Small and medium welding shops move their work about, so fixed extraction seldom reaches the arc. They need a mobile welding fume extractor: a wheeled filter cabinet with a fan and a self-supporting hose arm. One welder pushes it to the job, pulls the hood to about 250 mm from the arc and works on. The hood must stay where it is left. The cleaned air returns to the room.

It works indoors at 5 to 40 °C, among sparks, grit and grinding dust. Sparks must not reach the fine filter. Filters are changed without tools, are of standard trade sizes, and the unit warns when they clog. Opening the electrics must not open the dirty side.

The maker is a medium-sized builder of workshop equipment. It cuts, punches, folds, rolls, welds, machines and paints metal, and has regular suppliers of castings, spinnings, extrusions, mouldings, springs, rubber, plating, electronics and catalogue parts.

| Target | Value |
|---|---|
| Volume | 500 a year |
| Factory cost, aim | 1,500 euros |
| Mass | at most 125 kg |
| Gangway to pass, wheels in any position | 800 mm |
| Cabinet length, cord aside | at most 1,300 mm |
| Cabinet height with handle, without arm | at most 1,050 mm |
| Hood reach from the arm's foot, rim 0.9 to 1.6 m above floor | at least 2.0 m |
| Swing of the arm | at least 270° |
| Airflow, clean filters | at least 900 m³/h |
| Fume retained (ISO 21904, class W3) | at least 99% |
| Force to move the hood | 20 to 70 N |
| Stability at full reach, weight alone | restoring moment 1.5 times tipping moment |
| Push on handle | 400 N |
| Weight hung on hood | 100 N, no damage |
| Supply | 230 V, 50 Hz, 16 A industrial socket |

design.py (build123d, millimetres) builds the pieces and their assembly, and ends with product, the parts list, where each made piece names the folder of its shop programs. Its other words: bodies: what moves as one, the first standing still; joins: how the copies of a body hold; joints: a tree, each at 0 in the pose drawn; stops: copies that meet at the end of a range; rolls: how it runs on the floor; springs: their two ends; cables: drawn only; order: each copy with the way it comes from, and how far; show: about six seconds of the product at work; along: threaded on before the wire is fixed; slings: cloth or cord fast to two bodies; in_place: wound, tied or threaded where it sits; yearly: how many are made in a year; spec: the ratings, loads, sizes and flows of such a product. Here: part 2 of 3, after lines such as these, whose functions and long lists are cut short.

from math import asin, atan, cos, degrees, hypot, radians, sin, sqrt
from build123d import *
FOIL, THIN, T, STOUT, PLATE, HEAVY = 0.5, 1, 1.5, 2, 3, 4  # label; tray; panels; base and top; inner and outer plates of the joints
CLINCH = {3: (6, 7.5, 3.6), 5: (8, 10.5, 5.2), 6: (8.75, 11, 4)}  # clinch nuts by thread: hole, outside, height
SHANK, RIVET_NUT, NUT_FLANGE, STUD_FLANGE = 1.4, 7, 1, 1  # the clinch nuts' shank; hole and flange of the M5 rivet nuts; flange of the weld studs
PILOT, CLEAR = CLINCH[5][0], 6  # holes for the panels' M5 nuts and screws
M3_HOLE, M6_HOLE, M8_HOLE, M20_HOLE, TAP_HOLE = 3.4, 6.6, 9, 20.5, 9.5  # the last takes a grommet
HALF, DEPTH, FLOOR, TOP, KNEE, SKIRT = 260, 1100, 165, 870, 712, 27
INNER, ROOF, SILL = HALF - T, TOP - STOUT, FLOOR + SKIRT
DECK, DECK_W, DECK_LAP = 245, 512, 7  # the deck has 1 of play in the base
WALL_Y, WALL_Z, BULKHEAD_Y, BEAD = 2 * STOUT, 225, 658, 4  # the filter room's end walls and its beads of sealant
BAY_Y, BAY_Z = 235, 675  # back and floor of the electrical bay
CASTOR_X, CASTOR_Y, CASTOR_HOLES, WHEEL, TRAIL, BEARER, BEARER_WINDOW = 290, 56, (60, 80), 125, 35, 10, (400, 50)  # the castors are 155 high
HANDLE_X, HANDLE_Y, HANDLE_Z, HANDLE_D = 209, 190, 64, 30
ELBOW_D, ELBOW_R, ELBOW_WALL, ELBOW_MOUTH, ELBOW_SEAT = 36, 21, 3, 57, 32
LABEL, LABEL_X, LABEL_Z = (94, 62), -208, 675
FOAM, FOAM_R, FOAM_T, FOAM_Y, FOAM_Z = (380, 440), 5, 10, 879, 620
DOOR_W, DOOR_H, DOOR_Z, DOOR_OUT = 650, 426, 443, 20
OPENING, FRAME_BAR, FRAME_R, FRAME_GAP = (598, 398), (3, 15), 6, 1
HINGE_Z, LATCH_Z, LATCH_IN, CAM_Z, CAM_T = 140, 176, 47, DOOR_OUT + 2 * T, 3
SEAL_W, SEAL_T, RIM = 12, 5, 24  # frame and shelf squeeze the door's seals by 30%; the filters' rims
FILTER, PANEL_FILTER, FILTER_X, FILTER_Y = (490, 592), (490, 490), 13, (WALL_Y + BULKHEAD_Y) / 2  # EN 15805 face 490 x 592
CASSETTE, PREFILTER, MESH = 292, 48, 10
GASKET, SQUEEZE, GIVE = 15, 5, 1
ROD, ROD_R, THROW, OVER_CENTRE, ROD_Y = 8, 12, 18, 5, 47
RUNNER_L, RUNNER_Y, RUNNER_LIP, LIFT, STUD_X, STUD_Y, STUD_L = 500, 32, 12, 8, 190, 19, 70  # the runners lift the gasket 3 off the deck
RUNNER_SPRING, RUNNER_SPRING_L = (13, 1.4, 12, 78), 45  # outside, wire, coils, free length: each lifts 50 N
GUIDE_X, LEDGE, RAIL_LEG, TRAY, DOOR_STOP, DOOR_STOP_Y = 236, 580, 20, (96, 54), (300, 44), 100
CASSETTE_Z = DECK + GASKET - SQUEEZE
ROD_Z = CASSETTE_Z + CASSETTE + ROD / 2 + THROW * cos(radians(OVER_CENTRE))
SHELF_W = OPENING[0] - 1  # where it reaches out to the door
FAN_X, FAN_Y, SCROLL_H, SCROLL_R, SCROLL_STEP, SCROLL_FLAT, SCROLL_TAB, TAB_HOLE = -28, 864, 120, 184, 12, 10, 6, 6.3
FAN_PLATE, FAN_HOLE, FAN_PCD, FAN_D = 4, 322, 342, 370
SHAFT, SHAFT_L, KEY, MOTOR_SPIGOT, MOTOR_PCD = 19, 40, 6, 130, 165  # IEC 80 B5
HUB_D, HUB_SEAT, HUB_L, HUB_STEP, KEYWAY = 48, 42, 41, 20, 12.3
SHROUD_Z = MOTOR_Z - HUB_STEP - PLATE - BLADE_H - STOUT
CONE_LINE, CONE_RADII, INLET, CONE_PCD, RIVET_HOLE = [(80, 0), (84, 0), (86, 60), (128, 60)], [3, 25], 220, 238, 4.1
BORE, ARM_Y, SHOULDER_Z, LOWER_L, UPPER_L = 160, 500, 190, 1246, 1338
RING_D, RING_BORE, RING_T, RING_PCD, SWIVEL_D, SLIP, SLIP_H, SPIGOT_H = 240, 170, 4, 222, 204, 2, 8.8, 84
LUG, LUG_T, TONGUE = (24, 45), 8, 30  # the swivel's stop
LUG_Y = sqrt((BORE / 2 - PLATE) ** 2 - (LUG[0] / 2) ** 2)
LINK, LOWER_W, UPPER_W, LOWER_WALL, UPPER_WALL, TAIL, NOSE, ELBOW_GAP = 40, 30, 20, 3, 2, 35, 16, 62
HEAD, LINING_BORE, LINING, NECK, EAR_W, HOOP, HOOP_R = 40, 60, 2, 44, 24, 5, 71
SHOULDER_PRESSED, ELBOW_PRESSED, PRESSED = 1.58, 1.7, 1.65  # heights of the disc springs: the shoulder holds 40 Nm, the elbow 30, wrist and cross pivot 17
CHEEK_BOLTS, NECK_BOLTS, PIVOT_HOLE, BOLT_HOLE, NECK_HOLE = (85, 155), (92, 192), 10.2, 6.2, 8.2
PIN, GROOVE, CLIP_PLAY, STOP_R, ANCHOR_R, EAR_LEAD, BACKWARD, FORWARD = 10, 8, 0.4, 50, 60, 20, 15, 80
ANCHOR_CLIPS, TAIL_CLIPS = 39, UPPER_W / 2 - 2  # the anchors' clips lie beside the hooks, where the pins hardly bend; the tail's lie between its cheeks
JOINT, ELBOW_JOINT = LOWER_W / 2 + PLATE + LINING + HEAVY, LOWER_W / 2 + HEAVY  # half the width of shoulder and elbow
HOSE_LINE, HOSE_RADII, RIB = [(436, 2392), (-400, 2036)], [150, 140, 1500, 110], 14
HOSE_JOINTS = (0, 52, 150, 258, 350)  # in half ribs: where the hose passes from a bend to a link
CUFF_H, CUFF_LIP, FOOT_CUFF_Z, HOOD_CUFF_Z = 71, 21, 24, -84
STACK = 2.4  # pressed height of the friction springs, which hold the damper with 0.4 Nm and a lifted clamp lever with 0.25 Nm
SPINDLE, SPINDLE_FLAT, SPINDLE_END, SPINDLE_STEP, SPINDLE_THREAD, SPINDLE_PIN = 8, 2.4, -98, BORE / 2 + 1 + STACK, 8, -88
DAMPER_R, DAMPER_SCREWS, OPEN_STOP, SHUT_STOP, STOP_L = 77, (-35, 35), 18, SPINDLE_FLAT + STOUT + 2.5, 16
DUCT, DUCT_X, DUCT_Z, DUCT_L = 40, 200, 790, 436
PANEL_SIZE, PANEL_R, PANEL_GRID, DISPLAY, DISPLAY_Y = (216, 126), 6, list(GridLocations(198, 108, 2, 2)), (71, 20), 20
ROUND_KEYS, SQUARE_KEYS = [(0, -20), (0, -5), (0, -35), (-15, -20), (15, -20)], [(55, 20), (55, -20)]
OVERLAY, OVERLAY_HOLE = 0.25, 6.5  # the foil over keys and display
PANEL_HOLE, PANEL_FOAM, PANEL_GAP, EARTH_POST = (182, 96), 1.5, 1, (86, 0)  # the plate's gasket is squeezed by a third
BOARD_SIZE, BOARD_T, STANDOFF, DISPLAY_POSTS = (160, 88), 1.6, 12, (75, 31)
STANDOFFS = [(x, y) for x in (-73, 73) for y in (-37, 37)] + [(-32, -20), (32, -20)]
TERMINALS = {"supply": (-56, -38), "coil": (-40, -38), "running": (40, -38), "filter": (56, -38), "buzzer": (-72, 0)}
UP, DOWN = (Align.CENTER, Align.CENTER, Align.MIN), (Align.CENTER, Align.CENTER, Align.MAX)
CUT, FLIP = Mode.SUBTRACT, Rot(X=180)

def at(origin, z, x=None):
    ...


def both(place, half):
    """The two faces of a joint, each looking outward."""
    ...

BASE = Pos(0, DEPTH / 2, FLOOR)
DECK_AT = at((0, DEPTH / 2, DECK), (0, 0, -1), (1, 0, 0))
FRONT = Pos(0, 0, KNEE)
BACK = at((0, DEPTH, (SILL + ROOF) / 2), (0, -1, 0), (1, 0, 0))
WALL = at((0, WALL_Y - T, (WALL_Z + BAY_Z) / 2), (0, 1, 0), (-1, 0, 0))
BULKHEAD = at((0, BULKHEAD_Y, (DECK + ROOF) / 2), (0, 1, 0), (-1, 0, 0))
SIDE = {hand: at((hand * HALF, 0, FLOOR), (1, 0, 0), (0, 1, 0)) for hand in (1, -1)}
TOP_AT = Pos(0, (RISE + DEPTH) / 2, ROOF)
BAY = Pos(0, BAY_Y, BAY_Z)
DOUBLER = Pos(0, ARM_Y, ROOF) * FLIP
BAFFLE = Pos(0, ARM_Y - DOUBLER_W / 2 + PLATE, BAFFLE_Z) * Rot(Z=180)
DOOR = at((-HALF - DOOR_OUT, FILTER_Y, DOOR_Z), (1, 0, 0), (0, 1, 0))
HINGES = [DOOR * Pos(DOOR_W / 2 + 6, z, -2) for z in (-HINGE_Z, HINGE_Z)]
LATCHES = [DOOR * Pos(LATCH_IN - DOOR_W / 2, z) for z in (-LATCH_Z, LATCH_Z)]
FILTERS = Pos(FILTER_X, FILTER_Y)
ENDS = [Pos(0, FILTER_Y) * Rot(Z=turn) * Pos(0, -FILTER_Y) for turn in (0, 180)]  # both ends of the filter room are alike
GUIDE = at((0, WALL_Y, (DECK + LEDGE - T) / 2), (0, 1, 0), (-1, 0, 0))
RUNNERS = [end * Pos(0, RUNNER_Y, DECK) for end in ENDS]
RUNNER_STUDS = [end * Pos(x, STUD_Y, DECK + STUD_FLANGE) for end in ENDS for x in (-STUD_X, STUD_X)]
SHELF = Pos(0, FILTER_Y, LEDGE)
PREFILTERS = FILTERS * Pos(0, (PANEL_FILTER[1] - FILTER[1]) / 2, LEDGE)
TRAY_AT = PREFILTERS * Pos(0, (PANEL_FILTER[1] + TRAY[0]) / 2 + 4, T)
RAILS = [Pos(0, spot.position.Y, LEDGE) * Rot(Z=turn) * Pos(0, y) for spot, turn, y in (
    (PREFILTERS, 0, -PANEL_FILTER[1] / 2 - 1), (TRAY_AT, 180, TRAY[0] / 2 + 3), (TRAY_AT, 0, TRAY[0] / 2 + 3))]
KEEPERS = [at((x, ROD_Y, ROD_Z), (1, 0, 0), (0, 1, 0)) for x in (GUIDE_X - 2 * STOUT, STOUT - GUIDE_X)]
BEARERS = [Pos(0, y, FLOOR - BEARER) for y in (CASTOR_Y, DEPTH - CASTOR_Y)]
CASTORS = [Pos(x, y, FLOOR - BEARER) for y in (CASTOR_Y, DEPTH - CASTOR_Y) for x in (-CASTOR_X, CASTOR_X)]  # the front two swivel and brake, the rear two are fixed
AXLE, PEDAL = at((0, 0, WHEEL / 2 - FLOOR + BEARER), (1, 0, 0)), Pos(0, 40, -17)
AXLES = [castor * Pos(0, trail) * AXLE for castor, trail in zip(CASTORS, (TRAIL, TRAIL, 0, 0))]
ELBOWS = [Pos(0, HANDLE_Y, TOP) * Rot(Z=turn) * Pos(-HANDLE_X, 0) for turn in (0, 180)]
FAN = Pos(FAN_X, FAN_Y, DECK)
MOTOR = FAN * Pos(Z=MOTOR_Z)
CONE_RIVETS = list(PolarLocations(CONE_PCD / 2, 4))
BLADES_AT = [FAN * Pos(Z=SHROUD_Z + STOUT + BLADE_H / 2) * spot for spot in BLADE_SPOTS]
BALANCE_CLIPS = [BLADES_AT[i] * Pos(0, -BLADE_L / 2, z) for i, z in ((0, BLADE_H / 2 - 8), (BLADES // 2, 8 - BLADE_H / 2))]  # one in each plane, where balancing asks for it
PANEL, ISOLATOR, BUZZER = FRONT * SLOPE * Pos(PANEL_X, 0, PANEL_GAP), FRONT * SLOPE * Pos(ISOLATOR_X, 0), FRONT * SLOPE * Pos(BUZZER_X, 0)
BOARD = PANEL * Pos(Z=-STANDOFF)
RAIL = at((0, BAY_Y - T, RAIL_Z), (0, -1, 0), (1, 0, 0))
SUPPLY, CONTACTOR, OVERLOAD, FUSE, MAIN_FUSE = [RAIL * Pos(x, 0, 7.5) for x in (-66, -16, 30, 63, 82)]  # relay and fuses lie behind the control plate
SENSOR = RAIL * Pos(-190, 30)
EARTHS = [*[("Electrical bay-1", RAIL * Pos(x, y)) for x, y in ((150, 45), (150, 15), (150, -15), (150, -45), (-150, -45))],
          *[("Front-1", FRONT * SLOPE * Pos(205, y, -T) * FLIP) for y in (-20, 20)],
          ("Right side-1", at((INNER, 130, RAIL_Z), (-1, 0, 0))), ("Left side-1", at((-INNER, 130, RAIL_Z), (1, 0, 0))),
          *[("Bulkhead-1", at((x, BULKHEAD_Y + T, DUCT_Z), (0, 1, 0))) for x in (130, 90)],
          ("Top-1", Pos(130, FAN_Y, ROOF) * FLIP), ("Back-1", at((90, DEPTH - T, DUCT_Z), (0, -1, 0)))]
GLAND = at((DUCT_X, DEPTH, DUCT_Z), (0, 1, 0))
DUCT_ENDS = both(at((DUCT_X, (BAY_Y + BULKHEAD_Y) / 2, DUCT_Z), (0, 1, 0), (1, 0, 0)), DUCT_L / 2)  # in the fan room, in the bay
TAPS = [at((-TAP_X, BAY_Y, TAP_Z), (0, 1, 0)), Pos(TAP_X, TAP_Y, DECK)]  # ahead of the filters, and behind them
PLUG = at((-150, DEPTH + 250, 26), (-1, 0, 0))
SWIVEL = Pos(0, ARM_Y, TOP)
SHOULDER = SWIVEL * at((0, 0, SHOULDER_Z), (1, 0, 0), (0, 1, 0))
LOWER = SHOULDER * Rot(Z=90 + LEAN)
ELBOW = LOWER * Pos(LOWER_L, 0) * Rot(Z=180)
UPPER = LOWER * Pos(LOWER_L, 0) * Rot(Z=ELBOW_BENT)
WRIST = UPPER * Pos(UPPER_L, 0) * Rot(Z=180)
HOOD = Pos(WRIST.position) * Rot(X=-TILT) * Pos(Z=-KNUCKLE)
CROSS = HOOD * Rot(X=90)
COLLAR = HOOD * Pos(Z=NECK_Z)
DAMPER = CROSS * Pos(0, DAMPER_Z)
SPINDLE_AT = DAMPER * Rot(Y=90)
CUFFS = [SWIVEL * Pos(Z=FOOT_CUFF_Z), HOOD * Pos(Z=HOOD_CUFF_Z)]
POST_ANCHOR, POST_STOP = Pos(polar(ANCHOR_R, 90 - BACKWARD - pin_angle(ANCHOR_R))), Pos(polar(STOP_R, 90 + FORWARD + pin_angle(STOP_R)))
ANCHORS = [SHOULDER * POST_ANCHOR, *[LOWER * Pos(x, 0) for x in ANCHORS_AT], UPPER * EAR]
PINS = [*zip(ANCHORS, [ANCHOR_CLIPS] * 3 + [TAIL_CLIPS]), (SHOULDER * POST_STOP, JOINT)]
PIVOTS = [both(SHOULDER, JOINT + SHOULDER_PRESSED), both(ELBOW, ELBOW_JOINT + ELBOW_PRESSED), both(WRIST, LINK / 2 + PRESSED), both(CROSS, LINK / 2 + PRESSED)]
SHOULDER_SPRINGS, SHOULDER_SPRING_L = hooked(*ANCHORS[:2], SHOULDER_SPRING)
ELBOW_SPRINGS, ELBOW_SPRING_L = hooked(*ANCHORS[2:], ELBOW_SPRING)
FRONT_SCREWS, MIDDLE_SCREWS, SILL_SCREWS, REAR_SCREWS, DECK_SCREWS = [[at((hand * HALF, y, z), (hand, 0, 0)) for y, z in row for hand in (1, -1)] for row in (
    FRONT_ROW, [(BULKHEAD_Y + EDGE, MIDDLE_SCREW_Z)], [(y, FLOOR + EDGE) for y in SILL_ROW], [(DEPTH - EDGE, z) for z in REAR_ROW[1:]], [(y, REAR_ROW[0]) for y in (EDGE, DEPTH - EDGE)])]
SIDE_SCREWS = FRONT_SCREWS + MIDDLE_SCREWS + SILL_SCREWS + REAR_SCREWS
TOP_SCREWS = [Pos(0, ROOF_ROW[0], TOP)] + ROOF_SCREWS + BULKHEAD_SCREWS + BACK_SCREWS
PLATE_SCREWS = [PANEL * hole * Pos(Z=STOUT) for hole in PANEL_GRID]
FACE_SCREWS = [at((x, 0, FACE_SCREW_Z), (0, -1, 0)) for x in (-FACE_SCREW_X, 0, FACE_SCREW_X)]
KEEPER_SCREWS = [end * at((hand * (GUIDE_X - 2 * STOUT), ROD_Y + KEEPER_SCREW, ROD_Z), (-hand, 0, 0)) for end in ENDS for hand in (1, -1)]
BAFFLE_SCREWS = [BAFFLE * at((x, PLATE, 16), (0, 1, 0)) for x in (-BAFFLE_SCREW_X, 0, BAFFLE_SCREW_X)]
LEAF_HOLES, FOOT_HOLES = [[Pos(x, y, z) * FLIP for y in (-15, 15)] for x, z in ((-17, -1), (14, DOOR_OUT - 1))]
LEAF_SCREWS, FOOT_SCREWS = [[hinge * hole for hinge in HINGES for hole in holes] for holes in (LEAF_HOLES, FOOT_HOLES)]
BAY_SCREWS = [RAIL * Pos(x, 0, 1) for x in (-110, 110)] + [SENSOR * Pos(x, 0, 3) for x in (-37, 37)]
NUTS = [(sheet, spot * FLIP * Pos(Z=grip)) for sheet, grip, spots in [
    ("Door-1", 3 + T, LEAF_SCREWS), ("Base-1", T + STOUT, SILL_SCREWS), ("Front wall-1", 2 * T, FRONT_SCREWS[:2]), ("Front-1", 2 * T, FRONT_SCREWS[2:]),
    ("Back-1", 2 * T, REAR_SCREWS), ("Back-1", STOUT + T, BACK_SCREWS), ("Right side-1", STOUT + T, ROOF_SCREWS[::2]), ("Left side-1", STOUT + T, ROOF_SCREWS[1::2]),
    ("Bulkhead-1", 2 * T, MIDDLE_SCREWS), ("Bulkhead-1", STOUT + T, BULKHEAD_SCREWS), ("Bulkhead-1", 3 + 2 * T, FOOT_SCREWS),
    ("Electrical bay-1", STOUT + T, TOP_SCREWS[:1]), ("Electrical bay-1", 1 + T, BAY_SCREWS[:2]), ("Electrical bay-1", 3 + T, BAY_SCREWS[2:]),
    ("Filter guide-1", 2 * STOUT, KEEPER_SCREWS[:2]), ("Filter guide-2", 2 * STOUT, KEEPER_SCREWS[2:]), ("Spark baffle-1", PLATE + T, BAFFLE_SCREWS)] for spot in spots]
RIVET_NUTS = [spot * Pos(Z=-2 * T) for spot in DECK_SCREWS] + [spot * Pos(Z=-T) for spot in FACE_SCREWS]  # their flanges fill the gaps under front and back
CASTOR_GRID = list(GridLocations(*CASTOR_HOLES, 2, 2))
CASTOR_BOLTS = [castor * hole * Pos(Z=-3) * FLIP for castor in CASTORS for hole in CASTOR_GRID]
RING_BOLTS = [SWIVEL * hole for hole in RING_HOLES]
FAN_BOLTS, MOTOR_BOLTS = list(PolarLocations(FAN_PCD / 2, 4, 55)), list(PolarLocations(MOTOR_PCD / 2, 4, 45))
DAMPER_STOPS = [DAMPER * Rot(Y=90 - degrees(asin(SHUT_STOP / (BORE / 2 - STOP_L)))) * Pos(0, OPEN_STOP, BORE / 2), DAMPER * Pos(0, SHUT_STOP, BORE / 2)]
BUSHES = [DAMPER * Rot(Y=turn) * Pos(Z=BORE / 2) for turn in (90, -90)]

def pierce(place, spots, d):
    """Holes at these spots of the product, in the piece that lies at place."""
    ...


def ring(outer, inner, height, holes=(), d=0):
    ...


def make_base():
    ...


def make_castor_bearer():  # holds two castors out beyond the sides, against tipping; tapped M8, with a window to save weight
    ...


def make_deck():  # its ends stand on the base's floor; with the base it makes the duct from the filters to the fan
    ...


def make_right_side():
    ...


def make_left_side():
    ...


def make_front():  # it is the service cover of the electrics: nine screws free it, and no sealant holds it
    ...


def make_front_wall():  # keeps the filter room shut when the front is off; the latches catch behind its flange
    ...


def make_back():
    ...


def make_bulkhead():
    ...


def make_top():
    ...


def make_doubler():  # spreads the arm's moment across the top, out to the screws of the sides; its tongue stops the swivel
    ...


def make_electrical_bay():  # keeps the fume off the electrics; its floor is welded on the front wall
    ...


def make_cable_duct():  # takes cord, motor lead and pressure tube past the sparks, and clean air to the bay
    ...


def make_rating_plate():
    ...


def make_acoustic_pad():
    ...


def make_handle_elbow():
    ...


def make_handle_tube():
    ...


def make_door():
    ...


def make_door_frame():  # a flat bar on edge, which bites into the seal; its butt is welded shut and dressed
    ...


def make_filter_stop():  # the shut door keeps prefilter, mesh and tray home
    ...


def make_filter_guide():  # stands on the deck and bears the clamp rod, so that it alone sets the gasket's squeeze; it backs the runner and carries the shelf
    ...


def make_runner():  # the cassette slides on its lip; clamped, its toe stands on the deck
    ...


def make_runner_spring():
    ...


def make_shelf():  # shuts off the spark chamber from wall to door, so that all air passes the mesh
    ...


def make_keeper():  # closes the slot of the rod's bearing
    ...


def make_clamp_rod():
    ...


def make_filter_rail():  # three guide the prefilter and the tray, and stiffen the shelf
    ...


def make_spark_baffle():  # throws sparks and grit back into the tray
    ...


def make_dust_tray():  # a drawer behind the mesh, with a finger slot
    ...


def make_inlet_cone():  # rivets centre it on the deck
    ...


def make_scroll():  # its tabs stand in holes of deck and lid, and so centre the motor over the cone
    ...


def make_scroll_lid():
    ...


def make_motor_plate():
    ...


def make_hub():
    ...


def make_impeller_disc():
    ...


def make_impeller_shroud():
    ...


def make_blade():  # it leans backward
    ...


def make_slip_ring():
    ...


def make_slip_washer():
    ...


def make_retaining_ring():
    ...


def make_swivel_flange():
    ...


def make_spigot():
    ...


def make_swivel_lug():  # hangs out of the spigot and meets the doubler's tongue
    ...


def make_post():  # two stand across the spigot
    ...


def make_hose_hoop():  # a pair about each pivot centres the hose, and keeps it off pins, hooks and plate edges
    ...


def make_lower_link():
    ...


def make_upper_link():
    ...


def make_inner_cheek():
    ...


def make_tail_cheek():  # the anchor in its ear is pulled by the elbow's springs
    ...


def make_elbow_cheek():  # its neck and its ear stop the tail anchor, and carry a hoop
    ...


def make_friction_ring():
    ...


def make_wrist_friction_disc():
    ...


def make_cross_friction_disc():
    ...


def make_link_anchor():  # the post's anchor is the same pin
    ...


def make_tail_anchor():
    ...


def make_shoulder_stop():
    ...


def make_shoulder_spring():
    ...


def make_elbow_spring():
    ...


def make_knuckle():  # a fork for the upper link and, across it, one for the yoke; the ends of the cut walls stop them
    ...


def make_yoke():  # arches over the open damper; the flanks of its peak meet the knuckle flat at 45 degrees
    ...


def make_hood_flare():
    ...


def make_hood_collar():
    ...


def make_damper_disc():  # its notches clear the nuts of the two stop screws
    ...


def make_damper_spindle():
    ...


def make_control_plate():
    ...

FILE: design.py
def make_keypad_foil():  # seals the keys and the window; the keys are pressed through it
    with BuildPart() as part:
        with BuildSketch():
            RectangleRounded(*PANEL_SIZE, PANEL_R)
            with Locations(PANEL_GRID):
                Circle(OVERLAY_HOLE / 2, mode=CUT)
        extrude(amount=OVERLAY)
    return part.part


def make_display_pane():  # backs the foil in the window
    with BuildPart() as part:
        with BuildSketch():
            RectangleRounded(*[size - 0.6 for size in DISPLAY], 1)
        extrude(amount=STOUT)
    return part.part

def make_panel_gasket():
    with BuildPart() as part:
        with BuildSketch():
            RectangleRounded(*PANEL_SIZE, PANEL_R)
            RectangleRounded(*PANEL_HOLE, PANEL_R, mode=CUT)
            with Locations(PANEL_GRID):
                Circle(M3_HOLE / 2, mode=CUT)
        extrude(amount=PANEL_FOAM)
    return part.part


def make_control_board():
    with BuildPart() as part:
        with BuildSketch():
            Rectangle(*BOARD_SIZE)
            with Locations(STANDOFFS):
                Circle(1.6, mode=CUT)
            with Locations((0, DISPLAY_Y)), GridLocations(*DISPLAY_POSTS, 2, 2):
                Circle(1.25, mode=CUT)
        extrude(amount=BOARD_T)
    return part.part


# ---- Bought parts

FLATS = {3: 5.5, 5: 8, 6: 10, 8: 13, 10: 16, 20: 24, 22: 27}


def screw(d, length, head, height):
    with BuildPart() as part:
        Cylinder(head / 2, height, align=UP)
        fillet(part.edges().sort_by(Axis.Z)[-1], height / 2)
        Cylinder(d / 2, length, align=DOWN)
    return part.part


def nut(d, height):
    with BuildPart() as part:
        with BuildSketch():
            RegularPolygon(FLATS[d] / 2, 6, major_radius=False)
            Circle(d / 2, mode=CUT)
        extrude(amount=height)
    return part.part


def bolt(d, length):
    with BuildPart() as part:
        with BuildSketch():
            RegularPolygon(FLATS[d] / 2, 6, major_radius=False)
        extrude(amount=0.65 * d)
        Cylinder(d / 2, length, align=DOWN)
    return part.part


def clinch_nut(d):
    hole, outside, height = CLINCH[d]
    with BuildPart() as part:
        Cylinder(outside / 2, height, align=UP)
        Cylinder(hole / 2, SHANK, align=DOWN)
        Hole(d / 2)
    return part.part


def make_rivet_nut():  # as set
    with BuildPart() as part:
        Cylinder(RIVET_NUT / 2, 18, align=DOWN)
        Cylinder(5, NUT_FLANGE, align=DOWN)
        with Locations((0, 0, -NUT_FLANGE - T)):
            Cylinder(4.75, T, align=DOWN)
        Hole(2.5, 16)
    return part.part


def make_cone_rivet():  # as set
    with BuildPart() as part:
        Cylinder(2, 2 * T, align=DOWN)
        with Locations(both(Pos(Z=-T), T)):
            Cone(3.5, 2, 2.4, align=UP)
    return part.part


def make_balance_clip():  # it straddles a blade's inner edge, so that running presses it on
    with BuildPart() as part:
        with Locations((0, 6)):
            Box(STOUT + 1.6, 13.6, 8)
        with Locations((0, 7)):
            Box(STOUT, 14, 8, mode=CUT)
    return part.part


def make_sealant():  # beads round the deck, and along the seams of the filter room and the bay
    side, corner, groove, across = (INNER - BEAD, INNER), (INNER - T - BEAD, INNER - T), (DECK_W / 2, INNER), (0, INNER - T)
    bay, bulkhead, door = (BAY_Y - T, BAY_Y + BEAD), (BULKHEAD_Y - BEAD, BULKHEAD_Y + T), (FILTER_Y - SHELF_W / 2, FILTER_Y + SHELF_W / 2)
    sill, deck, shelf, roof = (SILL - 2, SILL + 2), (DECK - 2 * T - BEAD, DECK - 2 * T), (LEDGE - BEAD, LEDGE), (ROOF - BEAD, ROOF)
    beads = [(groove, (STOUT, DEPTH - STOUT), sill), (across, (STOUT, WALL_Y), sill), (across, (DEPTH - WALL_Y, DEPTH - STOUT), sill),
             (groove, (WALL_Y + BEAD, BULKHEAD_Y), deck), (corner, (WALL_Y, WALL_Y + BEAD), (deck[0], BAY_Z - T)), (side, bulkhead, (SILL, ROOF - T)),
             (corner, (WALL_Y, door[0]), shelf), (side, (door[1], BULKHEAD_Y), shelf),
             (side, (WALL_Y + T, bay[1]), (BAY_Z - BEAD, BAY_Z + T)), (side, bay, (BAY_Z, ROOF - T)), (across, bay, roof),
             (across, bulkhead, roof), (across, (BULKHEAD_Y, BULKHEAD_Y + T + BEAD), (DECK - T, DECK + BEAD))]
    with BuildPart() as part:
        for spans in beads:
            with Locations(tuple(start for start, _ in spans)):
                Box(*[end - start for start, end in spans], align=Align.MIN)
        mirror(about=Plane.YZ)
        add([BASE * make_base(), DECK_AT * make_deck(), WALL * make_front_wall(), BULKHEAD * make_bulkhead(), SHELF * make_shelf(),
             BAY * make_electrical_bay(), SIDE[1] * make_right_side(), SIDE[-1] * make_left_side()], mode=CUT)
    return part.part


def make_dome_nut():
    with BuildPart() as part:
        Cylinder(4.75, 12, align=UP)
        fillet(part.edges().sort_by(Axis.Z)[-1], 4.5)
        add(nut(6, 4.8))
        Cylinder(3, 7.2, align=UP, mode=CUT)
    return part.part

def disc_spring(t, height):  # pressed half flat
    with BuildPart() as part:
        with BuildSketch(Plane.XZ):
            Polygon((PIVOT_HOLE / 2, height - t), (13, 0), (14, 0), (14, t), (6, height), (PIVOT_HOLE / 2, height), align=None)
        revolve()
    return part.part


def make_castor_plate():
    with BuildPart() as part:
        with BuildSketch():
            RectangleRounded(CASTOR_HOLES[0] + 20, CASTOR_HOLES[1] + 20, 8)
            with Locations(CASTOR_GRID):
                Circle(4.5, mode=CUT)
        extrude(amount=-3)
        Cylinder(34, 10, align=DOWN)
    return part.part

def make_castor_fork(trail=TRAIL):
    with BuildPart() as part:
        with BuildSketch(Plane.XY.offset(-24)):
            RectangleRounded(76, 76, 36)
        with BuildSketch(Plane.XY.offset(AXLE.position.Z - 13)), Locations((0, trail + 3)):
            RectangleRounded(52, 24, 3)
        loft()
        extrude(part.faces().sort_by(Axis.Z)[-1], amount=14)
        with BuildSketch(Plane.XZ), Locations((0, -24)):
            RectangleRounded(44, WHEEL, 14, align=(Align.CENTER, Align.MAX))
        extrude(amount=WHEEL, both=True, mode=CUT)
        with Locations(both(Pos(0, trail) * AXLE, 26)):
            add(bolt(10, 26))
    return part.part


def make_fixed_castor():
    with BuildPart() as part:
        add(make_castor_plate())
        add(make_castor_fork(0))
    return part.part


def make_castor_wheel():
    with BuildPart() as part:
        Cylinder(WHEEL / 2, 37)
        fillet(part.edges().filter_by(GeomType.CIRCLE), 12)
        with Locations((0, 0, 13), (0, 0, -19)):
            add(ring(88, 28, 6), mode=CUT)
        Cylinder(14, 43.6)
        Hole(5.05)
    return part.part


def make_castor_brake():  # trodden down, its tongue bears on the tyre
    with BuildPart() as part:
        with BuildSketch(Plane.YZ):
            Circle(2)
            Polygon((0, -1.5), (22, -5), (24, -15), (28, -15), (30, -6), (62, -12), (62, -9), (0, 1.5), align=None)
        extrude(amount=16, both=True)
    return part.part


def make_hinge_foot():
    with BuildPart() as part:
        with BuildSketch(Plane.XZ):
            Circle(5)
            Polygon((0, 0), (4, 0), (4, DOOR_OUT - 1), (22, DOOR_OUT - 1), (22, DOOR_OUT + 2), (0, DOOR_OUT + 2), align=None)
        extrude(amount=25, both=True)
        Box(12, 20.4, 11, mode=CUT)
        Cylinder(2.5, 50, rotation=(90, 0, 0))
        with Locations(FOOT_HOLES):
            Hole(CLEAR / 2)
    return part.part


def make_hinge_leaf():
    with BuildPart() as part:
        with BuildSketch(Plane.XY.offset(-1)):
            with Locations((-15, 0)):
                Rectangle(18, 50)
            Rectangle(8, 20, align=(Align.MAX, Align.CENTER))
        extrude(amount=3)
        Cylinder(5, 20, rotation=(90, 0, 0))
        Cylinder(2.6, 20, rotation=(90, 0, 0), mode=CUT)
        with Locations(LEAF_HOLES):
            Hole(CLEAR / 2)
    return part.part


def make_latch_housing():
    with BuildPart() as part:
        Cylinder(11, 18, align=UP)
        Box(20, 20, 18, align=UP, mode=Mode.INTERSECT)
        Cylinder(14, 4, align=DOWN)
        Hole(6.1)
    return part.part


def make_latch_knob():
    with BuildPart() as part:
        Cylinder(6, CAM_Z, align=UP)
        Cylinder(6, 4, align=DOWN)
        with Locations((0, 0, -4)):
            Cylinder(10, 3, align=DOWN)
            Box(6, 36, 14, align=DOWN)
        with Locations((0, 0, CAM_Z + CAM_T)):
            Box(8, 8, CAM_T, align=DOWN)
            Cylinder(2.5, 12, align=DOWN, mode=CUT)
    return part.part


def make_latch_cam():  # its ramped edge draws the door onto the seal
    with BuildPart() as part:
        with BuildSketch(Plane.XY.offset(CAM_T - 1)) as tongue:
            SlotCenterPoint((-11.5, 0), (0, 0), 24)
        extrude(amount=1)
        extrude(tongue.sketch, amount=1 - CAM_T, taper=78)
        Cylinder(12, CAM_T, align=UP)
        Box(8.1, 8.1, CAM_T, align=UP, mode=CUT)
    return part.part


def filter_panel(size, depth):  # a frame round open pleats
    with BuildPart() as part:
        with BuildSketch():
            Rectangle(*size)
            with GridLocations(0, 25, 1, round((size[1] - 2 * RIM) / 25)):
                Rectangle(size[0] - 2 * RIM, 18, mode=CUT)
        extrude(amount=depth)
    return part.part


def make_main_filter():  # with a strap to pull it by
    with BuildPart() as part:
        add(filter_panel(FILTER, CASSETTE))
        with BuildSketch(Plane.XY.offset(CASSETTE / 2)), Locations((-FILTER[0] / 2, 0)):
            RectangleRounded(44, 130, 20)
            RectangleRounded(40, 126, 18, mode=CUT)
        extrude(amount=12, both=True)
    return part.part


def foam_frame(size, height):
    with BuildPart() as part:
        with BuildSketch():
            RectangleRounded(*size, 5)
            Rectangle(size[0] - 2 * SEAL_W, size[1] - 2 * SEAL_W, mode=CUT)
        extrude(amount=height)
    return part.part


def make_door_pad():  # seals the door against the shelf
    with BuildPart() as part:
        Box(OPENING[0] + FRAME_BAR[0] - SEAL_W, SEAL_W, SEAL_T, align=UP)
    return part.part


def make_duct_bush():
    with BuildPart() as part:
        Cylinder(DUCT / 2 + 1, 2, align=UP)
        Cylinder(DUCT / 2 - T, 10, align=DOWN)
        Hole(16)
    return part.part


def make_motor():
    with BuildPart() as part:
        with BuildSketch(Plane.XY.offset(45)), PolarLocations(72, 24):
            Rectangle(14, 3)
        extrude(amount=130)
        Cylinder(68, 180, align=UP)
        with Locations((0, 0, 175)):
            Cylinder(79, 65, align=UP)
        fillet(part.edges().sort_by(Axis.Z)[-1], 15)
        with Locations((95, 0, 110)):
            Box(70, 100, 110)
        add(ring(200, 100, 10, MOTOR_BOLTS, 12))
        Cylinder(MOTOR_SPIGOT / 2, 3.5, align=DOWN)
        Cylinder(30, 3.5, align=DOWN, mode=CUT)
        Cylinder(30, 2, align=UP, mode=CUT)
        Cylinder(12.55, 40, align=UP, mode=CUT)
    return part.part


def make_motor_shaft():  # with its key
    with BuildPart() as part:
        Cylinder(12.5, 40, align=UP)
        Cylinder(SHAFT / 2 - 0.01, SHAFT_L, align=DOWN)
        with BuildSketch(Plane.YZ), Locations((0, -SHAFT_L / 2)):
            SlotOverall(32, KEY - 0.03, rotation=90)
        extrude(amount=12)
        with Locations((0, 0, -SHAFT_L)):
            Cylinder(3, 16, align=UP, mode=CUT)
    return part.part


def hose(first, last=None):
    """The ribbed hose between two of its half ribs; its ends are smooth under the clamps."""
    ends = [(cuff * Pos(Z=CUFF_LIP)).position for cuff in CUFFS]
    with BuildLine() as line:
        FilletPolyline(ends[0], SHOULDER.position, *[(0, *p) for p in HOSE_LINE], (HOOD * Pos(Z=52)).position, ends[1], radius=HOSE_RADII)
    path = line.wire()
    count = 2 * round(path.length / RIB)
    planes = {i: Plane(path @ (i / count), (1, 0, 0), path % (i / count)) for i in range(first, (last or count) + 1)}
    outside = [Wire.make_circle(BORE / 2 + 2 + 3 * (i % 2 and 8 < i < count - 8), plane) for i, plane in planes.items()]
    inside = [Wire.make_circle(BORE / 2 - 0.2, plane) for plane in list(planes.values())[::-2]]
    with BuildPart() as part:
        add(Solid.make_loft(outside + inside + outside[:1], ruled=True), clean=False)
    return part.part


def make_hose_clamp():
    with BuildPart() as part:
        with BuildSketch(Plane.XY.offset(CUFF_LIP + 14)):
            Circle(BORE / 2 + 2.8)
            with Locations((0, BORE / 2 + 4)):
                Rectangle(20, 8)
            Circle(BORE / 2 + 2, mode=CUT)
        extrude(amount=9)
    return part.part


def make_cuff():  # its bore is 2% under what it grips
    r = BORE / 2
    with BuildPart() as part:
        with BuildSketch(Plane.XZ):
            with BuildLine():
                Polyline((r + 5, CUFF_H), (r + 0.3, CUFF_H), (r + 0.3, CUFF_LIP), (r - 1.7, CUFF_LIP), (r - 1.7, 0), (r + 2.5, 0), (r + 2.5, CUFF_LIP - 4), (r + 5, CUFF_H - 48))
                for z in range(CUFF_H - 48, CUFF_H, 16):
                    ThreePointArc((r + 5, z), (r + 7, z + 8), (r + 5, z + 16))
            make_face()
        revolve()
        with BuildSketch(Plane.XZ.offset(-r - 3)), Locations((0, CUFF_LIP + 18.5)):
            RectangleRounded(32, 20, 5)  # stretched over the clamp's screw
        extrude(amount=-7)
        with Locations((0, r + 2, CUFF_LIP + 18.5)):
            Box(20, 12, 9, mode=CUT)
    return part.part


def make_bush():
    with BuildPart() as part:
        Cylinder(7.5, 1, align=UP)
        Cylinder(5, 3, align=DOWN)
        Hole(SPINDLE / 2 + 0.06)
    return part.part


def make_damper_knob():
    with BuildPart() as part:
        with BuildSketch(Plane.XY.offset(14)):
            SlotOverall(38, 11, rotation=90)
        extrude(amount=8)
        fillet(part.edges().filter_by(Plane.XY), 2)
        Cylinder(7, 26, align=UP)
        fillet(part.edges().sort_by(Axis.Z)[-1], 3)
        Cylinder(4, 18, align=UP, mode=CUT)
        with Locations(at((0, 0, -SPINDLE_PIN - BORE / 2 - 1), (1, 0, 0))):
            Hole(1.5)
    return part.part


def make_isolator_plate():
    with BuildPart() as part:
        with BuildSketch():
            RectangleRounded(67, 67, 4)
        extrude(amount=11)
        fillet(part.edges().group_by(Axis.Z)[-1], 2)
        Cylinder(11, 12, align=DOWN)
        Box(3, 12.6, T, align=(Align.CENTER, Align.MIN, Align.MAX))
        Hole(3.1)
    return part.part


def make_isolator_knob():
    with BuildPart() as part:
        Cone(22, 20, 9, align=UP)
        with BuildSketch():
            SlotOverall(39, 11)
        extrude(amount=20)
        fillet(part.edges().group_by(Axis.Z)[-1], 3)
        Cylinder(3, 35, align=DOWN)
    return part.part


def make_isolator_switch():
    with BuildPart() as part:
        Box(48, 48, 50, align=DOWN)
        Cylinder(11, 12, align=DOWN, mode=CUT)
        Cylinder(3.05, 24, align=DOWN, mode=CUT)
    return part.part


def make_buzzer():
    with BuildPart() as part:
        Cylinder(14.5, 8, align=UP)
        fillet(part.edges().sort_by(Axis.Z)[-1], 2)
        Cylinder(11, 24, align=DOWN)
    return part.part


def make_key_switch():
    with BuildPart() as part:
        Box(6, 6, 3.5, align=UP)
        with Locations((0, 0, 1)):
            Cylinder(1.8, 3, align=UP, mode=CUT)
    return part.part


def key_cap(size, radius):
    with BuildPart() as part:
        with BuildSketch(Plane.XY.offset(STANDOFF - 2)):
            RectangleRounded(size, size, radius) if radius else Circle(size / 2)
        extrude(amount=2 + STOUT)  # flush with the plate
        fillet(part.edges().group_by(Axis.Z)[-1], 0.6)
        with Locations((0, 0, 1.3)):
            Cylinder(1.75, STANDOFF - 2, align=UP)
    return part.part


def make_display():
    with BuildPart() as part:
        with Locations((-13, 15.5)):
            Box(40.6, 2.5, 2.5, align=UP)
        with GridLocations(*DISPLAY_POSTS, 2, 2):
            Cylinder(2.2, 2.5, align=UP)
            Cylinder(1.2, 3, align=DOWN)
        with Locations((0, 0, 2.5)):
            Box(80, 36, 1.6, align=UP)
            Box(DISPLAY[0] + 1, 25, 8.6, align=UP)
    return part.part


def make_din_rail():  # EN 60715 TH 35 x 7.5
    with BuildPart() as part:
        with BuildSketch(Plane.YZ):
            Polygon((0, 0), (13.5, 0), (13.5, 6.5), (17.5, 6.5), (17.5, 7.5), (12.5, 7.5), (12.5, 1), (0, 1), align=None)
            mirror(about=Plane.YZ)
        extrude(amount=120, both=True)
        pierce(RAIL, BAY_SCREWS, CLEAR)
    return part.part


def rail_unit(width, depth):
    with BuildPart() as part:
        with BuildSketch(Plane.YZ):
            Polygon((0, 0), (17.5, 0), (17.5, -1), (15.5, -1), (15.5, -4), (40, -4), (40, 45), (22.5, 45), (22.5, depth), (0, depth), align=None)
            mirror(about=Plane.YZ)
        extrude(amount=width / 2, both=True)
    return part.part


def make_pressure_switch():
    with BuildPart() as part:
        with BuildSketch():
            SlotOverall(88, 14)
        extrude(amount=3)
        Cylinder(29, 45, align=UP)
        with Locations([at((x, -25, 20), (0, -1, 0)) for x in (-10, 10)]):
            Cylinder(3, 14, align=UP)
        pierce(SENSOR, BAY_SCREWS, CLEAR)
    return part.part


def make_gland():
    with BuildPart() as part:
        Cylinder(11.5, 26, align=UP)
        fillet(part.edges().sort_by(Axis.Z)[-1], 5)
        add(nut(20, 5))
        Cylinder(10, 9, align=DOWN)
        Hole(4.5)
    return part.part


def make_grommet():
    with BuildPart() as part:
        with BuildSketch(Plane.XZ):
            Polygon((3, 2.5), (7, 2.5), (7, 0), (TAP_HOLE / 2, 0), (TAP_HOLE / 2, -T), (5.4, -T), (4, -5), (3, -5), align=None)
        revolve()
    return part.part


def make_plug():  # IEC 60309 16 A 2P+E
    with BuildPart() as part:
        with BuildSketch(Plane.XZ):
            Polygon((0, 0), (12, 0), (26, 45), (26, 90), (22, 90), (22, 127), (19, 127), (19, 92), (0, 92), align=None)
        revolve()
        with Locations((0, 0, 92)), PolarLocations(9, 3):
            Cylinder(2.5, 33, align=UP)
    return part.part


if __name__ == "__main__":
    m5, long_m5, m3, m6_nut = screw(5, 10, 9.5, 2.75), screw(5, 12, 9.5, 2.75), screw(3, 6, 5.6, 2.4), nut(6, 7)
    m5x16, stack = screw(5, STOP_L, 9.5, 2.75), ring(16, 8.2, STACK)
    assembly = Compound(children=[
        BASE * make_base(),  # Base-1
        *(BEARERS * make_castor_bearer()),  # Castor bearer
        DECK_AT * make_deck(),  # Deck-1
        WALL * make_front_wall(),  # Front wall-1
        BULKHEAD * make_bulkhead(),  # Bulkhead-1
        SIDE[1] * make_right_side(),  # Right side-1
        SIDE[-1] * make_left_side(),  # Left side-1
        FRONT * make_front(),  # Front-1
        BACK * make_back(),  # Back-1
        TOP_AT * make_top(),  # Top-1
        DOUBLER * make_doubler(),  # Doubler-1
        BAY * make_electrical_bay(),  # Electrical bay-1
        DUCT_ENDS[0] * FLIP * make_cable_duct(),  # Cable duct-1
        *(DUCT_ENDS * make_duct_bush()),  # Duct bush
        Pos() * make_sealant(),  # Sealant-1
        at((LABEL_X, 0, LABEL_Z), (0, -1, 0), (1, 0, 0)) * make_rating_plate(),  # Rating plate-1
        *[at((s * INNER, FOAM_Y, FOAM_Z), (-s, 0, 0), (0, 1, 0)) * make_acoustic_pad() for s in (1, -1)],  # Acoustic pad
        *[spot * m5 for spot in SIDE_SCREWS],  # Side screw
        *[spot * m5 for spot in TOP_SCREWS],  # Top screw
        *([spot for _, spot in NUTS] * clinch_nut(5)),  # Clinch nut
        *(RIVET_NUTS * make_rivet_nut()),  # Rivet nut
        *((DECK_SCREWS + FACE_SCREWS) * m5x16),  # Cover screw
        *(CASTORS[:2] * make_castor_plate()),  # Castor plate
        *(CASTORS[:2] * make_castor_fork()),  # Castor fork
        *(AXLES[:2] * make_castor_wheel()),  # Castor wheel
        *(CASTORS[2:] * make_fixed_castor()),  # Fixed castor
        *(AXLES[2:] * make_castor_wheel()),  # Rear wheel
        *([castor * PEDAL for castor in CASTORS[:2]] * make_castor_brake()),  # Castor brake
        *(CASTOR_BOLTS * bolt(8, 12)),  # Castor bolt
        *(ELBOWS * make_handle_elbow()),  # Handle elbow
        ELBOWS[0] * at((ELBOW_SEAT, 0, HANDLE_Z), (1, 0, 0)) * make_handle_tube(),  # Handle tube-1
        *[elbow * FLIP * Part([Pos(Z=-12) * ring(9, 8, 12)]) for elbow in ELBOWS],  # Handle insert
        *[elbow * FLIP * Pos(Z=STOUT + T) * ring(24, 8.4, 2) for elbow in ELBOWS],  # Handle washer
        *[elbow * FLIP * Pos(Z=STOUT + T + 2) * bolt(8, 20) for elbow in ELBOWS],  # Handle bolt
        DOOR * make_door(),  # Door-1
        DOOR * Pos(Z=DOOR_OUT - FRAME_BAR[1]) * make_door_frame(),  # Door frame-1
        DOOR * Pos(Z=T) * foam_frame([size + FRAME_BAR[0] + SEAL_W for size in OPENING], SEAL_T),  # Door seal-1
        DOOR * Pos(0, LEDGE - T / 2 - DOOR_Z, T) * make_door_pad(),  # Door pad-1
        DOOR * Pos(DOOR_STOP_Y, LEDGE + PREFILTER + 6 - DOOR_STOP[1] / 2 - DOOR_Z, T) * make_filter_stop(),  # Filter stop-1
        *(HINGES * make_hinge_foot()),  # Hinge foot
        *(HINGES * make_hinge_leaf()),  # Hinge leaf
        *[spot * long_m5 for spot in LEAF_SCREWS + FOOT_SCREWS],  # Hinge screw
        *(LATCHES * make_latch_housing()),  # Latch housing
        *(LATCHES * make_latch_knob()),  # Latch knob
        *[latch * Pos(Z=T) * nut(22, 5) for latch in LATCHES],  # Latch nut
        *[latch * Pos(Z=CAM_Z) * make_latch_cam() for latch in LATCHES],  # Latch cam
        *[latch * Pos(Z=CAM_Z + CAM_T) * bolt(5, 8) for latch in LATCHES],  # Latch screw
        *([end * GUIDE for end in ENDS] * make_filter_guide()),  # Filter guide
        SHELF * make_shelf(),  # Shelf-1
        *(RAILS * make_filter_rail()),  # Filter rail

        *(RUNNERS * make_runner()),  # Runner
        *(RUNNER_STUDS * make_runner_spring()),  # Runner spring
        *[stud * FLIP * screw(8, STUD_L, 18, STUD_FLANGE) for stud in RUNNER_STUDS],  # Runner stud
        *[stud * Pos(Z=RUNNER_SPRING_L + T + LIFT) * nut(8, 9.2) for stud in RUNNER_STUDS],  # Runner nut

        *[Pos(0, FILTER_Y + s * (FILTER_Y - ROD_Y), ROD_Z) * Rot(X=90 + s * OVER_CENTRE) * make_clamp_rod() for s in (-1, 1)],  # Clamp rod
        *[at((x, y, ROD_Z), (1, 0, 0)) * ring(15, ROD, 0.5) for y in (ROD_Y, 2 * FILTER_Y - ROD_Y) for x in (GUIDE_X - 2 * STOUT - 0.5, GUIDE_X + STACK)],  # Rod clip
        *[at((GUIDE_X, y, ROD_Z), (1, 0, 0)) * stack for y in (ROD_Y, 2 * FILTER_Y - ROD_Y)],  # Rod spring
        *([end * keeper for end in ENDS for keeper in KEEPERS] * make_keeper()),  # Keeper
        *[spot * m5 for spot in KEEPER_SCREWS],  # Keeper screw
        FILTERS * Pos(Z=CASSETTE_Z) * make_main_filter(),  # Main filter-1
        FILTERS * Pos(Z=DECK) * foam_frame([size - 2 * (RIM - SEAL_W) for size in FILTER], GASKET - GIVE),  # Filter gasket-1
        PREFILTERS * filter_panel(PANEL_FILTER, PREFILTER),  # Prefilter-1
        PREFILTERS * Pos(Z=PREFILTER) * filter_panel(PANEL_FILTER, MESH),  # Spark mesh-1
        TRAY_AT * make_dust_tray(),  # Dust tray-1
        BAFFLE * make_spark_baffle(),  # Spark baffle-1
        *[spot * long_m5 for spot in BAFFLE_SCREWS],  # Baffle screw
        FAN * Pos(Z=CONE_LINE[-1][1]) * FLIP * make_inlet_cone(),  # Inlet cone-1
        *(FAN * Pos(Z=T) * CONE_RIVETS * make_cone_rivet()),  # Cone rivet
        FAN * make_scroll(),  # Scroll-1
        FAN * Pos(Z=SCROLL_H) * make_scroll_lid(),  # Scroll lid-1
        *[FAN * spot * Pos(Z=SCROLL_H) * FLIP * clinch_nut(6) for spot in FAN_BOLTS],  # Fan nut
        MOTOR * Pos(Z=-FAN_PLATE) * make_motor_plate(),  # Motor plate-1
        *[MOTOR * spot * bolt(6, 16) for spot in FAN_BOLTS],  # Fan bolt
        MOTOR * make_motor(),  # Motor-1
        MOTOR * make_motor_shaft(),  # Motor shaft-1
        *[MOTOR * spot * FLIP * Pos(Z=FAN_PLATE) * bolt(10, 30) for spot in MOTOR_BOLTS],  # Motor bolt
        *[MOTOR * spot * Pos(Z=10) * nut(10, 11.4) for spot in MOTOR_BOLTS],  # Motor nut
        MOTOR * FLIP * make_hub(),  # Hub-1
        MOTOR * Pos(Z=-HUB_STEP - PLATE) * make_impeller_disc(),  # Impeller disc-1
        *(BLADES_AT * make_blade()),  # Blade
        *(BALANCE_CLIPS * make_balance_clip()),  # Balance clip
        FAN * Pos(Z=SHROUD_Z) * make_impeller_shroud(),  # Impeller shroud-1
        MOTOR * FLIP * Pos(Z=HUB_L) * ring(30, 6.4, 3),  # Hub washer-1
        MOTOR * FLIP * Pos(Z=HUB_L + 3) * bolt(6, 16),  # Hub screw-1
        SWIVEL * make_slip_ring(),  # Slip ring-1
        SWIVEL * Pos(Z=SLIP) * make_swivel_flange(),  # Swivel flange-1
        SWIVEL * Pos(Z=SLIP + RING_T) * make_spigot(),  # Spigot-1
        SWIVEL * at((0, -LUG_Y, LUG[1] / 2 - 7), (0, 1, 0), (1, 0, 0)) * make_swivel_lug(),  # Swivel lug-1
        SWIVEL * Pos(Z=SLIP + RING_T) * make_slip_washer(),  # Slip washer-1
        SWIVEL * Pos(Z=SLIP_H) * make_retaining_ring(),  # Retaining ring-1
        *[spot * Pos(Z=SLIP_H + RING_T) * screw(6, 30, 10.5, 3.3) for spot in RING_BOLTS],  # Ring screw
        *[spot * FLIP * Pos(Z=STOUT + PLATE) * m6_nut for spot in RING_BOLTS],  # Ring nut
        *[SHOULDER * Pos(Z=z) * make_post() for z in (JOINT - HEAVY, -JOINT)],  # Post
        LOWER * make_lower_link(),  # Lower link-1
        UPPER * make_upper_link(),  # Upper link-1
        *(both(LOWER, LOWER_W / 2) * make_inner_cheek()),  # Inner cheek
        *(both(ELBOW, LOWER_W / 2) * make_elbow_cheek()),  # Elbow cheek
        *((both(SHOULDER, JOINT + HOOP / 2) + both(ELBOW, ELBOW_JOINT + HOOP / 2)) * make_hose_hoop()),  # Hose hoop
        *[UPPER * Pos(Z=z) * make_tail_cheek() for z in (UPPER_W / 2, -UPPER_W / 2 - PLATE)],  # Tail cheek
        *[LOWER * Pos(x, 0, LOWER_W / 2 + PLATE) * bolt(6, 45) for x in CHEEK_BOLTS],  # Lower cheek bolt
        *[UPPER * Pos(x, 0, UPPER_W / 2 + PLATE) * bolt(6, 35) for x in CHEEK_BOLTS],  # Upper cheek bolt
        *[root * FLIP * Pos(x, 0, width / 2 + PLATE) * m6_nut for root, width in ((LOWER, LOWER_W), (UPPER, UPPER_W)) for x in CHEEK_BOLTS],  # Cheek nut
        *[ELBOW * Pos(x, 0, ELBOW_JOINT) * bolt(8, 50) for x in NECK_BOLTS],  # Neck bolt
        *[ELBOW * FLIP * Pos(x, 0, ELBOW_JOINT) * nut(8, 9.2) for x in NECK_BOLTS],  # Neck nut
        *((both(LOWER, LOWER_W / 2 + PLATE) + both(UPPER, UPPER_W / 2 + PLATE)) * make_friction_ring()),  # Friction ring
        *(both(WRIST, UPPER_W / 2) * make_wrist_friction_disc()),  # Wrist friction disc
        *(both(CROSS, HEAVY / 2) * make_cross_friction_disc()),  # Cross friction disc
        *[face * Pos(Z=-SHOULDER_PRESSED) * disc_spring(1.25, SHOULDER_PRESSED) for face in PIVOTS[0]],  # Disc spring
        *[face * Pos(Z=-ELBOW_PRESSED) * disc_spring(1.25, ELBOW_PRESSED) for face in PIVOTS[1]],  # Elbow disc spring
        *[face * Pos(Z=-PRESSED) * disc_spring(1.25, PRESSED) for face in PIVOTS[2] + PIVOTS[3]],  # Wrist disc spring
        PIVOTS[0][0] * bolt(10, 70),  # Shoulder bolt-1
        PIVOTS[1][0] * bolt(10, 60),  # Elbow bolt-1
        *[head * bolt(10, 60) for head, _ in PIVOTS[2:]],  # Wrist bolt
        *[end * nut(10, 11.4) for _, end in PIVOTS],  # Pivot nut
        ANCHORS[0] * make_link_anchor(),  # Post anchor-1
        *(ANCHORS[1:3] * make_link_anchor()),  # Link anchor
        ANCHORS[3] * make_tail_anchor(),  # Tail anchor-1
        SHOULDER * POST_STOP * make_shoulder_stop(),  # Shoulder stop-1
        *(both(ANCHORS[0], JOINT) * ring(14, PIVOT_HOLE, ANCHOR_CLIPS - JOINT)),  # Post spacer
        *[face * ring(14, PIVOT_HOLE, ANCHOR_CLIPS - LOWER_W / 2) for anchor in ANCHORS[1:3] for face in both(anchor, LOWER_W / 2)],  # Link spacer
        *[face * ring(16, GROOVE, 1) for pin, half in PINS for face in both(pin, half + CLIP_PLAY)],  # Clip
        *(SHOULDER_SPRINGS * make_shoulder_spring()),  # Shoulder spring
        *(ELBOW_SPRINGS * make_elbow_spring()),  # Elbow spring
        HOOD * make_knuckle(),  # Knuckle-1
        CROSS * make_yoke(),  # Yoke-1
        Pos() * hose(*HOSE_JOINTS[0:2]),  # Hose at shoulder-1
        Pos() * hose(*HOSE_JOINTS[1:3]),  # Hose on lower link-1
        Pos() * hose(*HOSE_JOINTS[2:4]),  # Hose at elbow-1
        Pos() * hose(*HOSE_JOINTS[3:5]),  # Hose on upper link-1
        Pos() * hose(HOSE_JOINTS[4]),  # Hose at wrist-1
        *(CUFFS * make_hose_clamp()),  # Hose clamp
        *(CUFFS * make_cuff()),  # Cuff
        COLLAR * make_hood_collar(),  # Hood collar-1
        COLLAR * Pos(Z=-T) * FLIP * make_hood_flare(),  # Hood flare-1
        DAMPER * make_damper_spindle(),  # Damper spindle-1
        DAMPER * Pos(Z=SPINDLE_FLAT) * make_damper_disc(),  # Damper disc-1
        *[DAMPER * Pos(x, 0, SPINDLE_FLAT + STOUT) * m3 for x in DAMPER_SCREWS],  # Damper screw
        *(BUSHES * make_bush()),  # Bush
        BUSHES[0] * Pos(Z=1) * stack,  # Damper spring-1
        SPINDLE_AT * Pos(Z=SPINDLE_STEP) * ring(12, 6.4, 1.6),  # Damper washer-1
        SPINDLE_AT * Pos(Z=SPINDLE_STEP + 1.6) * make_dome_nut(),  # Dome nut-1
        BUSHES[1] * Pos(Z=1) * make_damper_knob(),  # Damper knob-1
        DAMPER * Pos(SPINDLE_PIN, 0, -7) * ring(3, 1.8, 14),  # Knob pin-1
        *(DAMPER_STOPS * m5x16),  # Damper stop
        *[spot * FLIP * Pos(Z=T + 0.1) * nut(5, 6.2) for spot in DAMPER_STOPS],  # Stop nut
        PANEL * make_control_plate(),  # Control plate-1
        PANEL * Pos(Z=STOUT) * make_keypad_foil(),  # Keypad foil-1
        PANEL * Pos(0, DISPLAY_Y) * make_display_pane(),  # Display pane-1
        PANEL * Pos(Z=-PANEL_GAP) * make_panel_gasket(),  # Panel gasket-1
        *(PLATE_SCREWS * screw(3, 10, 5.6, 2.4)),  # Panel screw
        *[spot * FLIP * Pos(Z=STOUT + PANEL_GAP + T) * clinch_nut(3) for spot in PLATE_SCREWS],  # Panel nut
        *[BOARD * Pos(spot) * ring(6, 3, STANDOFF) for spot in STANDOFFS + [EARTH_POST]],  # Standoff
        BOARD * Pos(EARTH_POST) * FLIP * m3,  # Earth screw-1
        BOARD * Pos(Z=-BOARD_T) * make_control_board(),  # Control board-1
        *[BOARD * Pos(spot) * FLIP * Pos(Z=BOARD_T) * m3 for spot in STANDOFFS],  # Board screw
        BOARD * Pos(0, DISPLAY_Y) * make_display(),  # Display-1
        *([BOARD * Pos(spot) for spot in ROUND_KEYS + SQUARE_KEYS] * make_key_switch()),  # Key switch
        *([BOARD * Pos(spot) for spot in ROUND_KEYS] * key_cap(10, 0)),  # Round key
        *([BOARD * Pos(spot) for spot in SQUARE_KEYS] * key_cap(13, 1.5)),  # Square key
        ISOLATOR * make_isolator_plate(),  # Isolator plate-1
        ISOLATOR * Pos(Z=11) * make_isolator_knob(),  # Isolator knob-1
        ISOLATOR * Pos(Z=-T) * make_isolator_switch(),  # Isolator switch-1
        BUZZER * make_buzzer(),  # Buzzer-1
        BUZZER * FLIP * Pos(Z=T) * nut(22, 5),  # Buzzer nut-1
        RAIL * make_din_rail(),  # DIN rail-1
        MAIN_FUSE * rail_unit(17.5, 62),  # Main fuse-1
        FUSE * rail_unit(17.5, 62),  # Control fuse-1
        SUPPLY * rail_unit(53, 58),  # Power supply-1
        CONTACTOR * rail_unit(45, 72),  # Contactor-1
        OVERLOAD * rail_unit(45, 68),  # Overload relay-1
        SENSOR * make_pressure_switch(),  # Pressure switch-1
        *[spot * long_m5 for spot in BAY_SCREWS],  # Bay screw
        *[spot * Pos(Z=STUD_FLANGE) * FLIP * screw(6, 15, 15, STUD_FLANGE) for _, spot in EARTHS],  # Earth stud
        *[spot * Pos(Z=STUD_FLANGE) * m6_nut for _, spot in EARTHS],  # Earth nut
        GLAND * make_gland(),  # Gland-1
        GLAND * FLIP * Pos(Z=T) * nut(20, 5),  # Gland nut-1
        *(TAPS * make_grommet()),  # Grommet
        PLUG * make_plug(),  # Plug-1
    ])


# ---- The product

def n(name, *numbers):
    return [f"{name}-{i}" for i in numbers]


def run(name, last, first=1):
    return n(name, *range(first, last + 1))


def one(*names):
    return [f"{name}-1" for name in names]


def made(material, finish, *names):
    return {name: {"folder": name.lower().replace(" ", "_"), "material": material, "finish": finish} for name in names}


def bought(what, finish, material, grams, *names, **more):
    return {name: {"bought": what, "finish": finish, "material": material, "grams": grams, **more} for name in names}


def thread(male, d, pitch, start, end):
    return {"male": male, "d": d, "pitch": pitch, "from": start, "to": end}


def clinched(name, d, pitch):
    return bought(f"self-clinching all-metal lock nut M{d}, knurled shank {SHANK}", ZINC, "steel", d / 2, name, threads=[thread(False, d, pitch, (0, 0, -SHANK), (0, 0, CLINCH[d][2]))])


def pivot_bolts(length, *names):
    """The links turn on the plain shank."""
    return bought(f"hexagon bolt ISO 4014 M10 x {length}, class 8.8", ZINC, "steel", 12 + 0.6 * length, *names, threads=[thread(True, 10, 1.5, (0, 0, -length), (0, 0, 26 - length))])


def way(place):
    return place.z_axis.direction


def joint(name, on, place, limits=None, kind="hinge", **more):
    """A joint about or along the z of place; it moves the body of its own name."""
    return {"name": name, "type": kind, "on": on, "moves": name, "at": place.position, "axis": way(place), **({"range": limits} if limits else {}), **more}


def put(copies, side=None, travel=20):
    return {"put": [copies] if isinstance(copies, str) else copies, **({"from": side, "travel": travel} if side else {})}


def lead(copies, *path):
    return {"put": [copies] if isinstance(copies, str) else copies, "path": list(path)}


def group(name, *steps):
    return {"group": name, "steps": list(steps)}

def fitted(sheet):  # the earth nuts go on later, with the wires
    """A sheet, and then its clinch nuts and earth studs."""
    sets = {}
    for name, spots in (("Clinch nut", NUTS), ("Earth stud", EARTHS), ("Earth nut", EARTHS)):
        for i, (owner, spot) in enumerate(spots, 1):
            if owner == sheet:
                sets.setdefault((name, way(spot)), []).append(f"{name}-{i}")
    return [put(sheet), *[put(copies, side) for (_, side), copies in sets.items()]]


def cable(d, finish, *spots, to="cabinet"):
    """It runs along the z of each spot, and against that of the last, its terminal."""
    return {"d": d, "finish": finish, "through": [*[["cabinet", spot.position, way(spot)] for spot in spots[:-1]], [to, spots[-1].position, -way(spots[-1])]]}


def ducted(x, z):
    """The way through the cable duct toward the bay, this far off its middle."""
    return [at(end.position + way(end) * out + (x, 0, z), AHEAD) for end, out in zip(DUCT_ENDS, (10, 8))]


def pole(unit, x, side):
    """A terminal on the top (1) or the bottom (-1) of a unit on the rail."""
    return unit * at((x, 40 * side, 25), (0, side, 0))


def pad(name, number):
    return BOARD * Pos(TERMINALS[name]) * Pos(3.5 * number - 5.25, 0, -BOARD_T) * FLIP


def switch_pole(x, y):
    return ISOLATOR * Pos(x, y, -T - 50) * FLIP


def pivot_steps(i, pivot_bolt, springs):
    head, end = map(way, PIVOTS[i - 1])
    return [put(springs[0], head), put(pivot_bolt, head, 75), put(springs[1], end), put(f"Pivot nut-{i}", end)]


def runner_steps(i, inward):
    return [lead(copies, (0, 0, rise), Vector(inward) * 60, OUT) for copies, rise in (
        (n("Runner spring", 2 * i - 1, 2 * i), STUD_L + 5), (f"Runner-{i}", 30), (n("Runner nut", 2 * i - 1, 2 * i), 20))]


def rod_steps(i, inward, side):
    a, b, inward = 2 * i - 1, 2 * i, Vector(inward) * 60
    return [group(f"rod {i}", put(f"Clamp rod-{i}"), put(f"Rod clip-{a}", RIGHT)), lead(f"@rod {i}", inward, OUT), lead(n("Keeper", a, b), (0, 0, -13), inward, OUT),
            *[lead(f"Keeper screw-{k}", Vector(side) * reach, inward, OUT) for k, reach in ((a, -45), (b, 45))],
            *[lead(copy, (10, 0, 0), (0, 0, -13), (60, 0, 0)) for copy in (f"Rod spring-{i}", f"Rod clip-{b}")]]
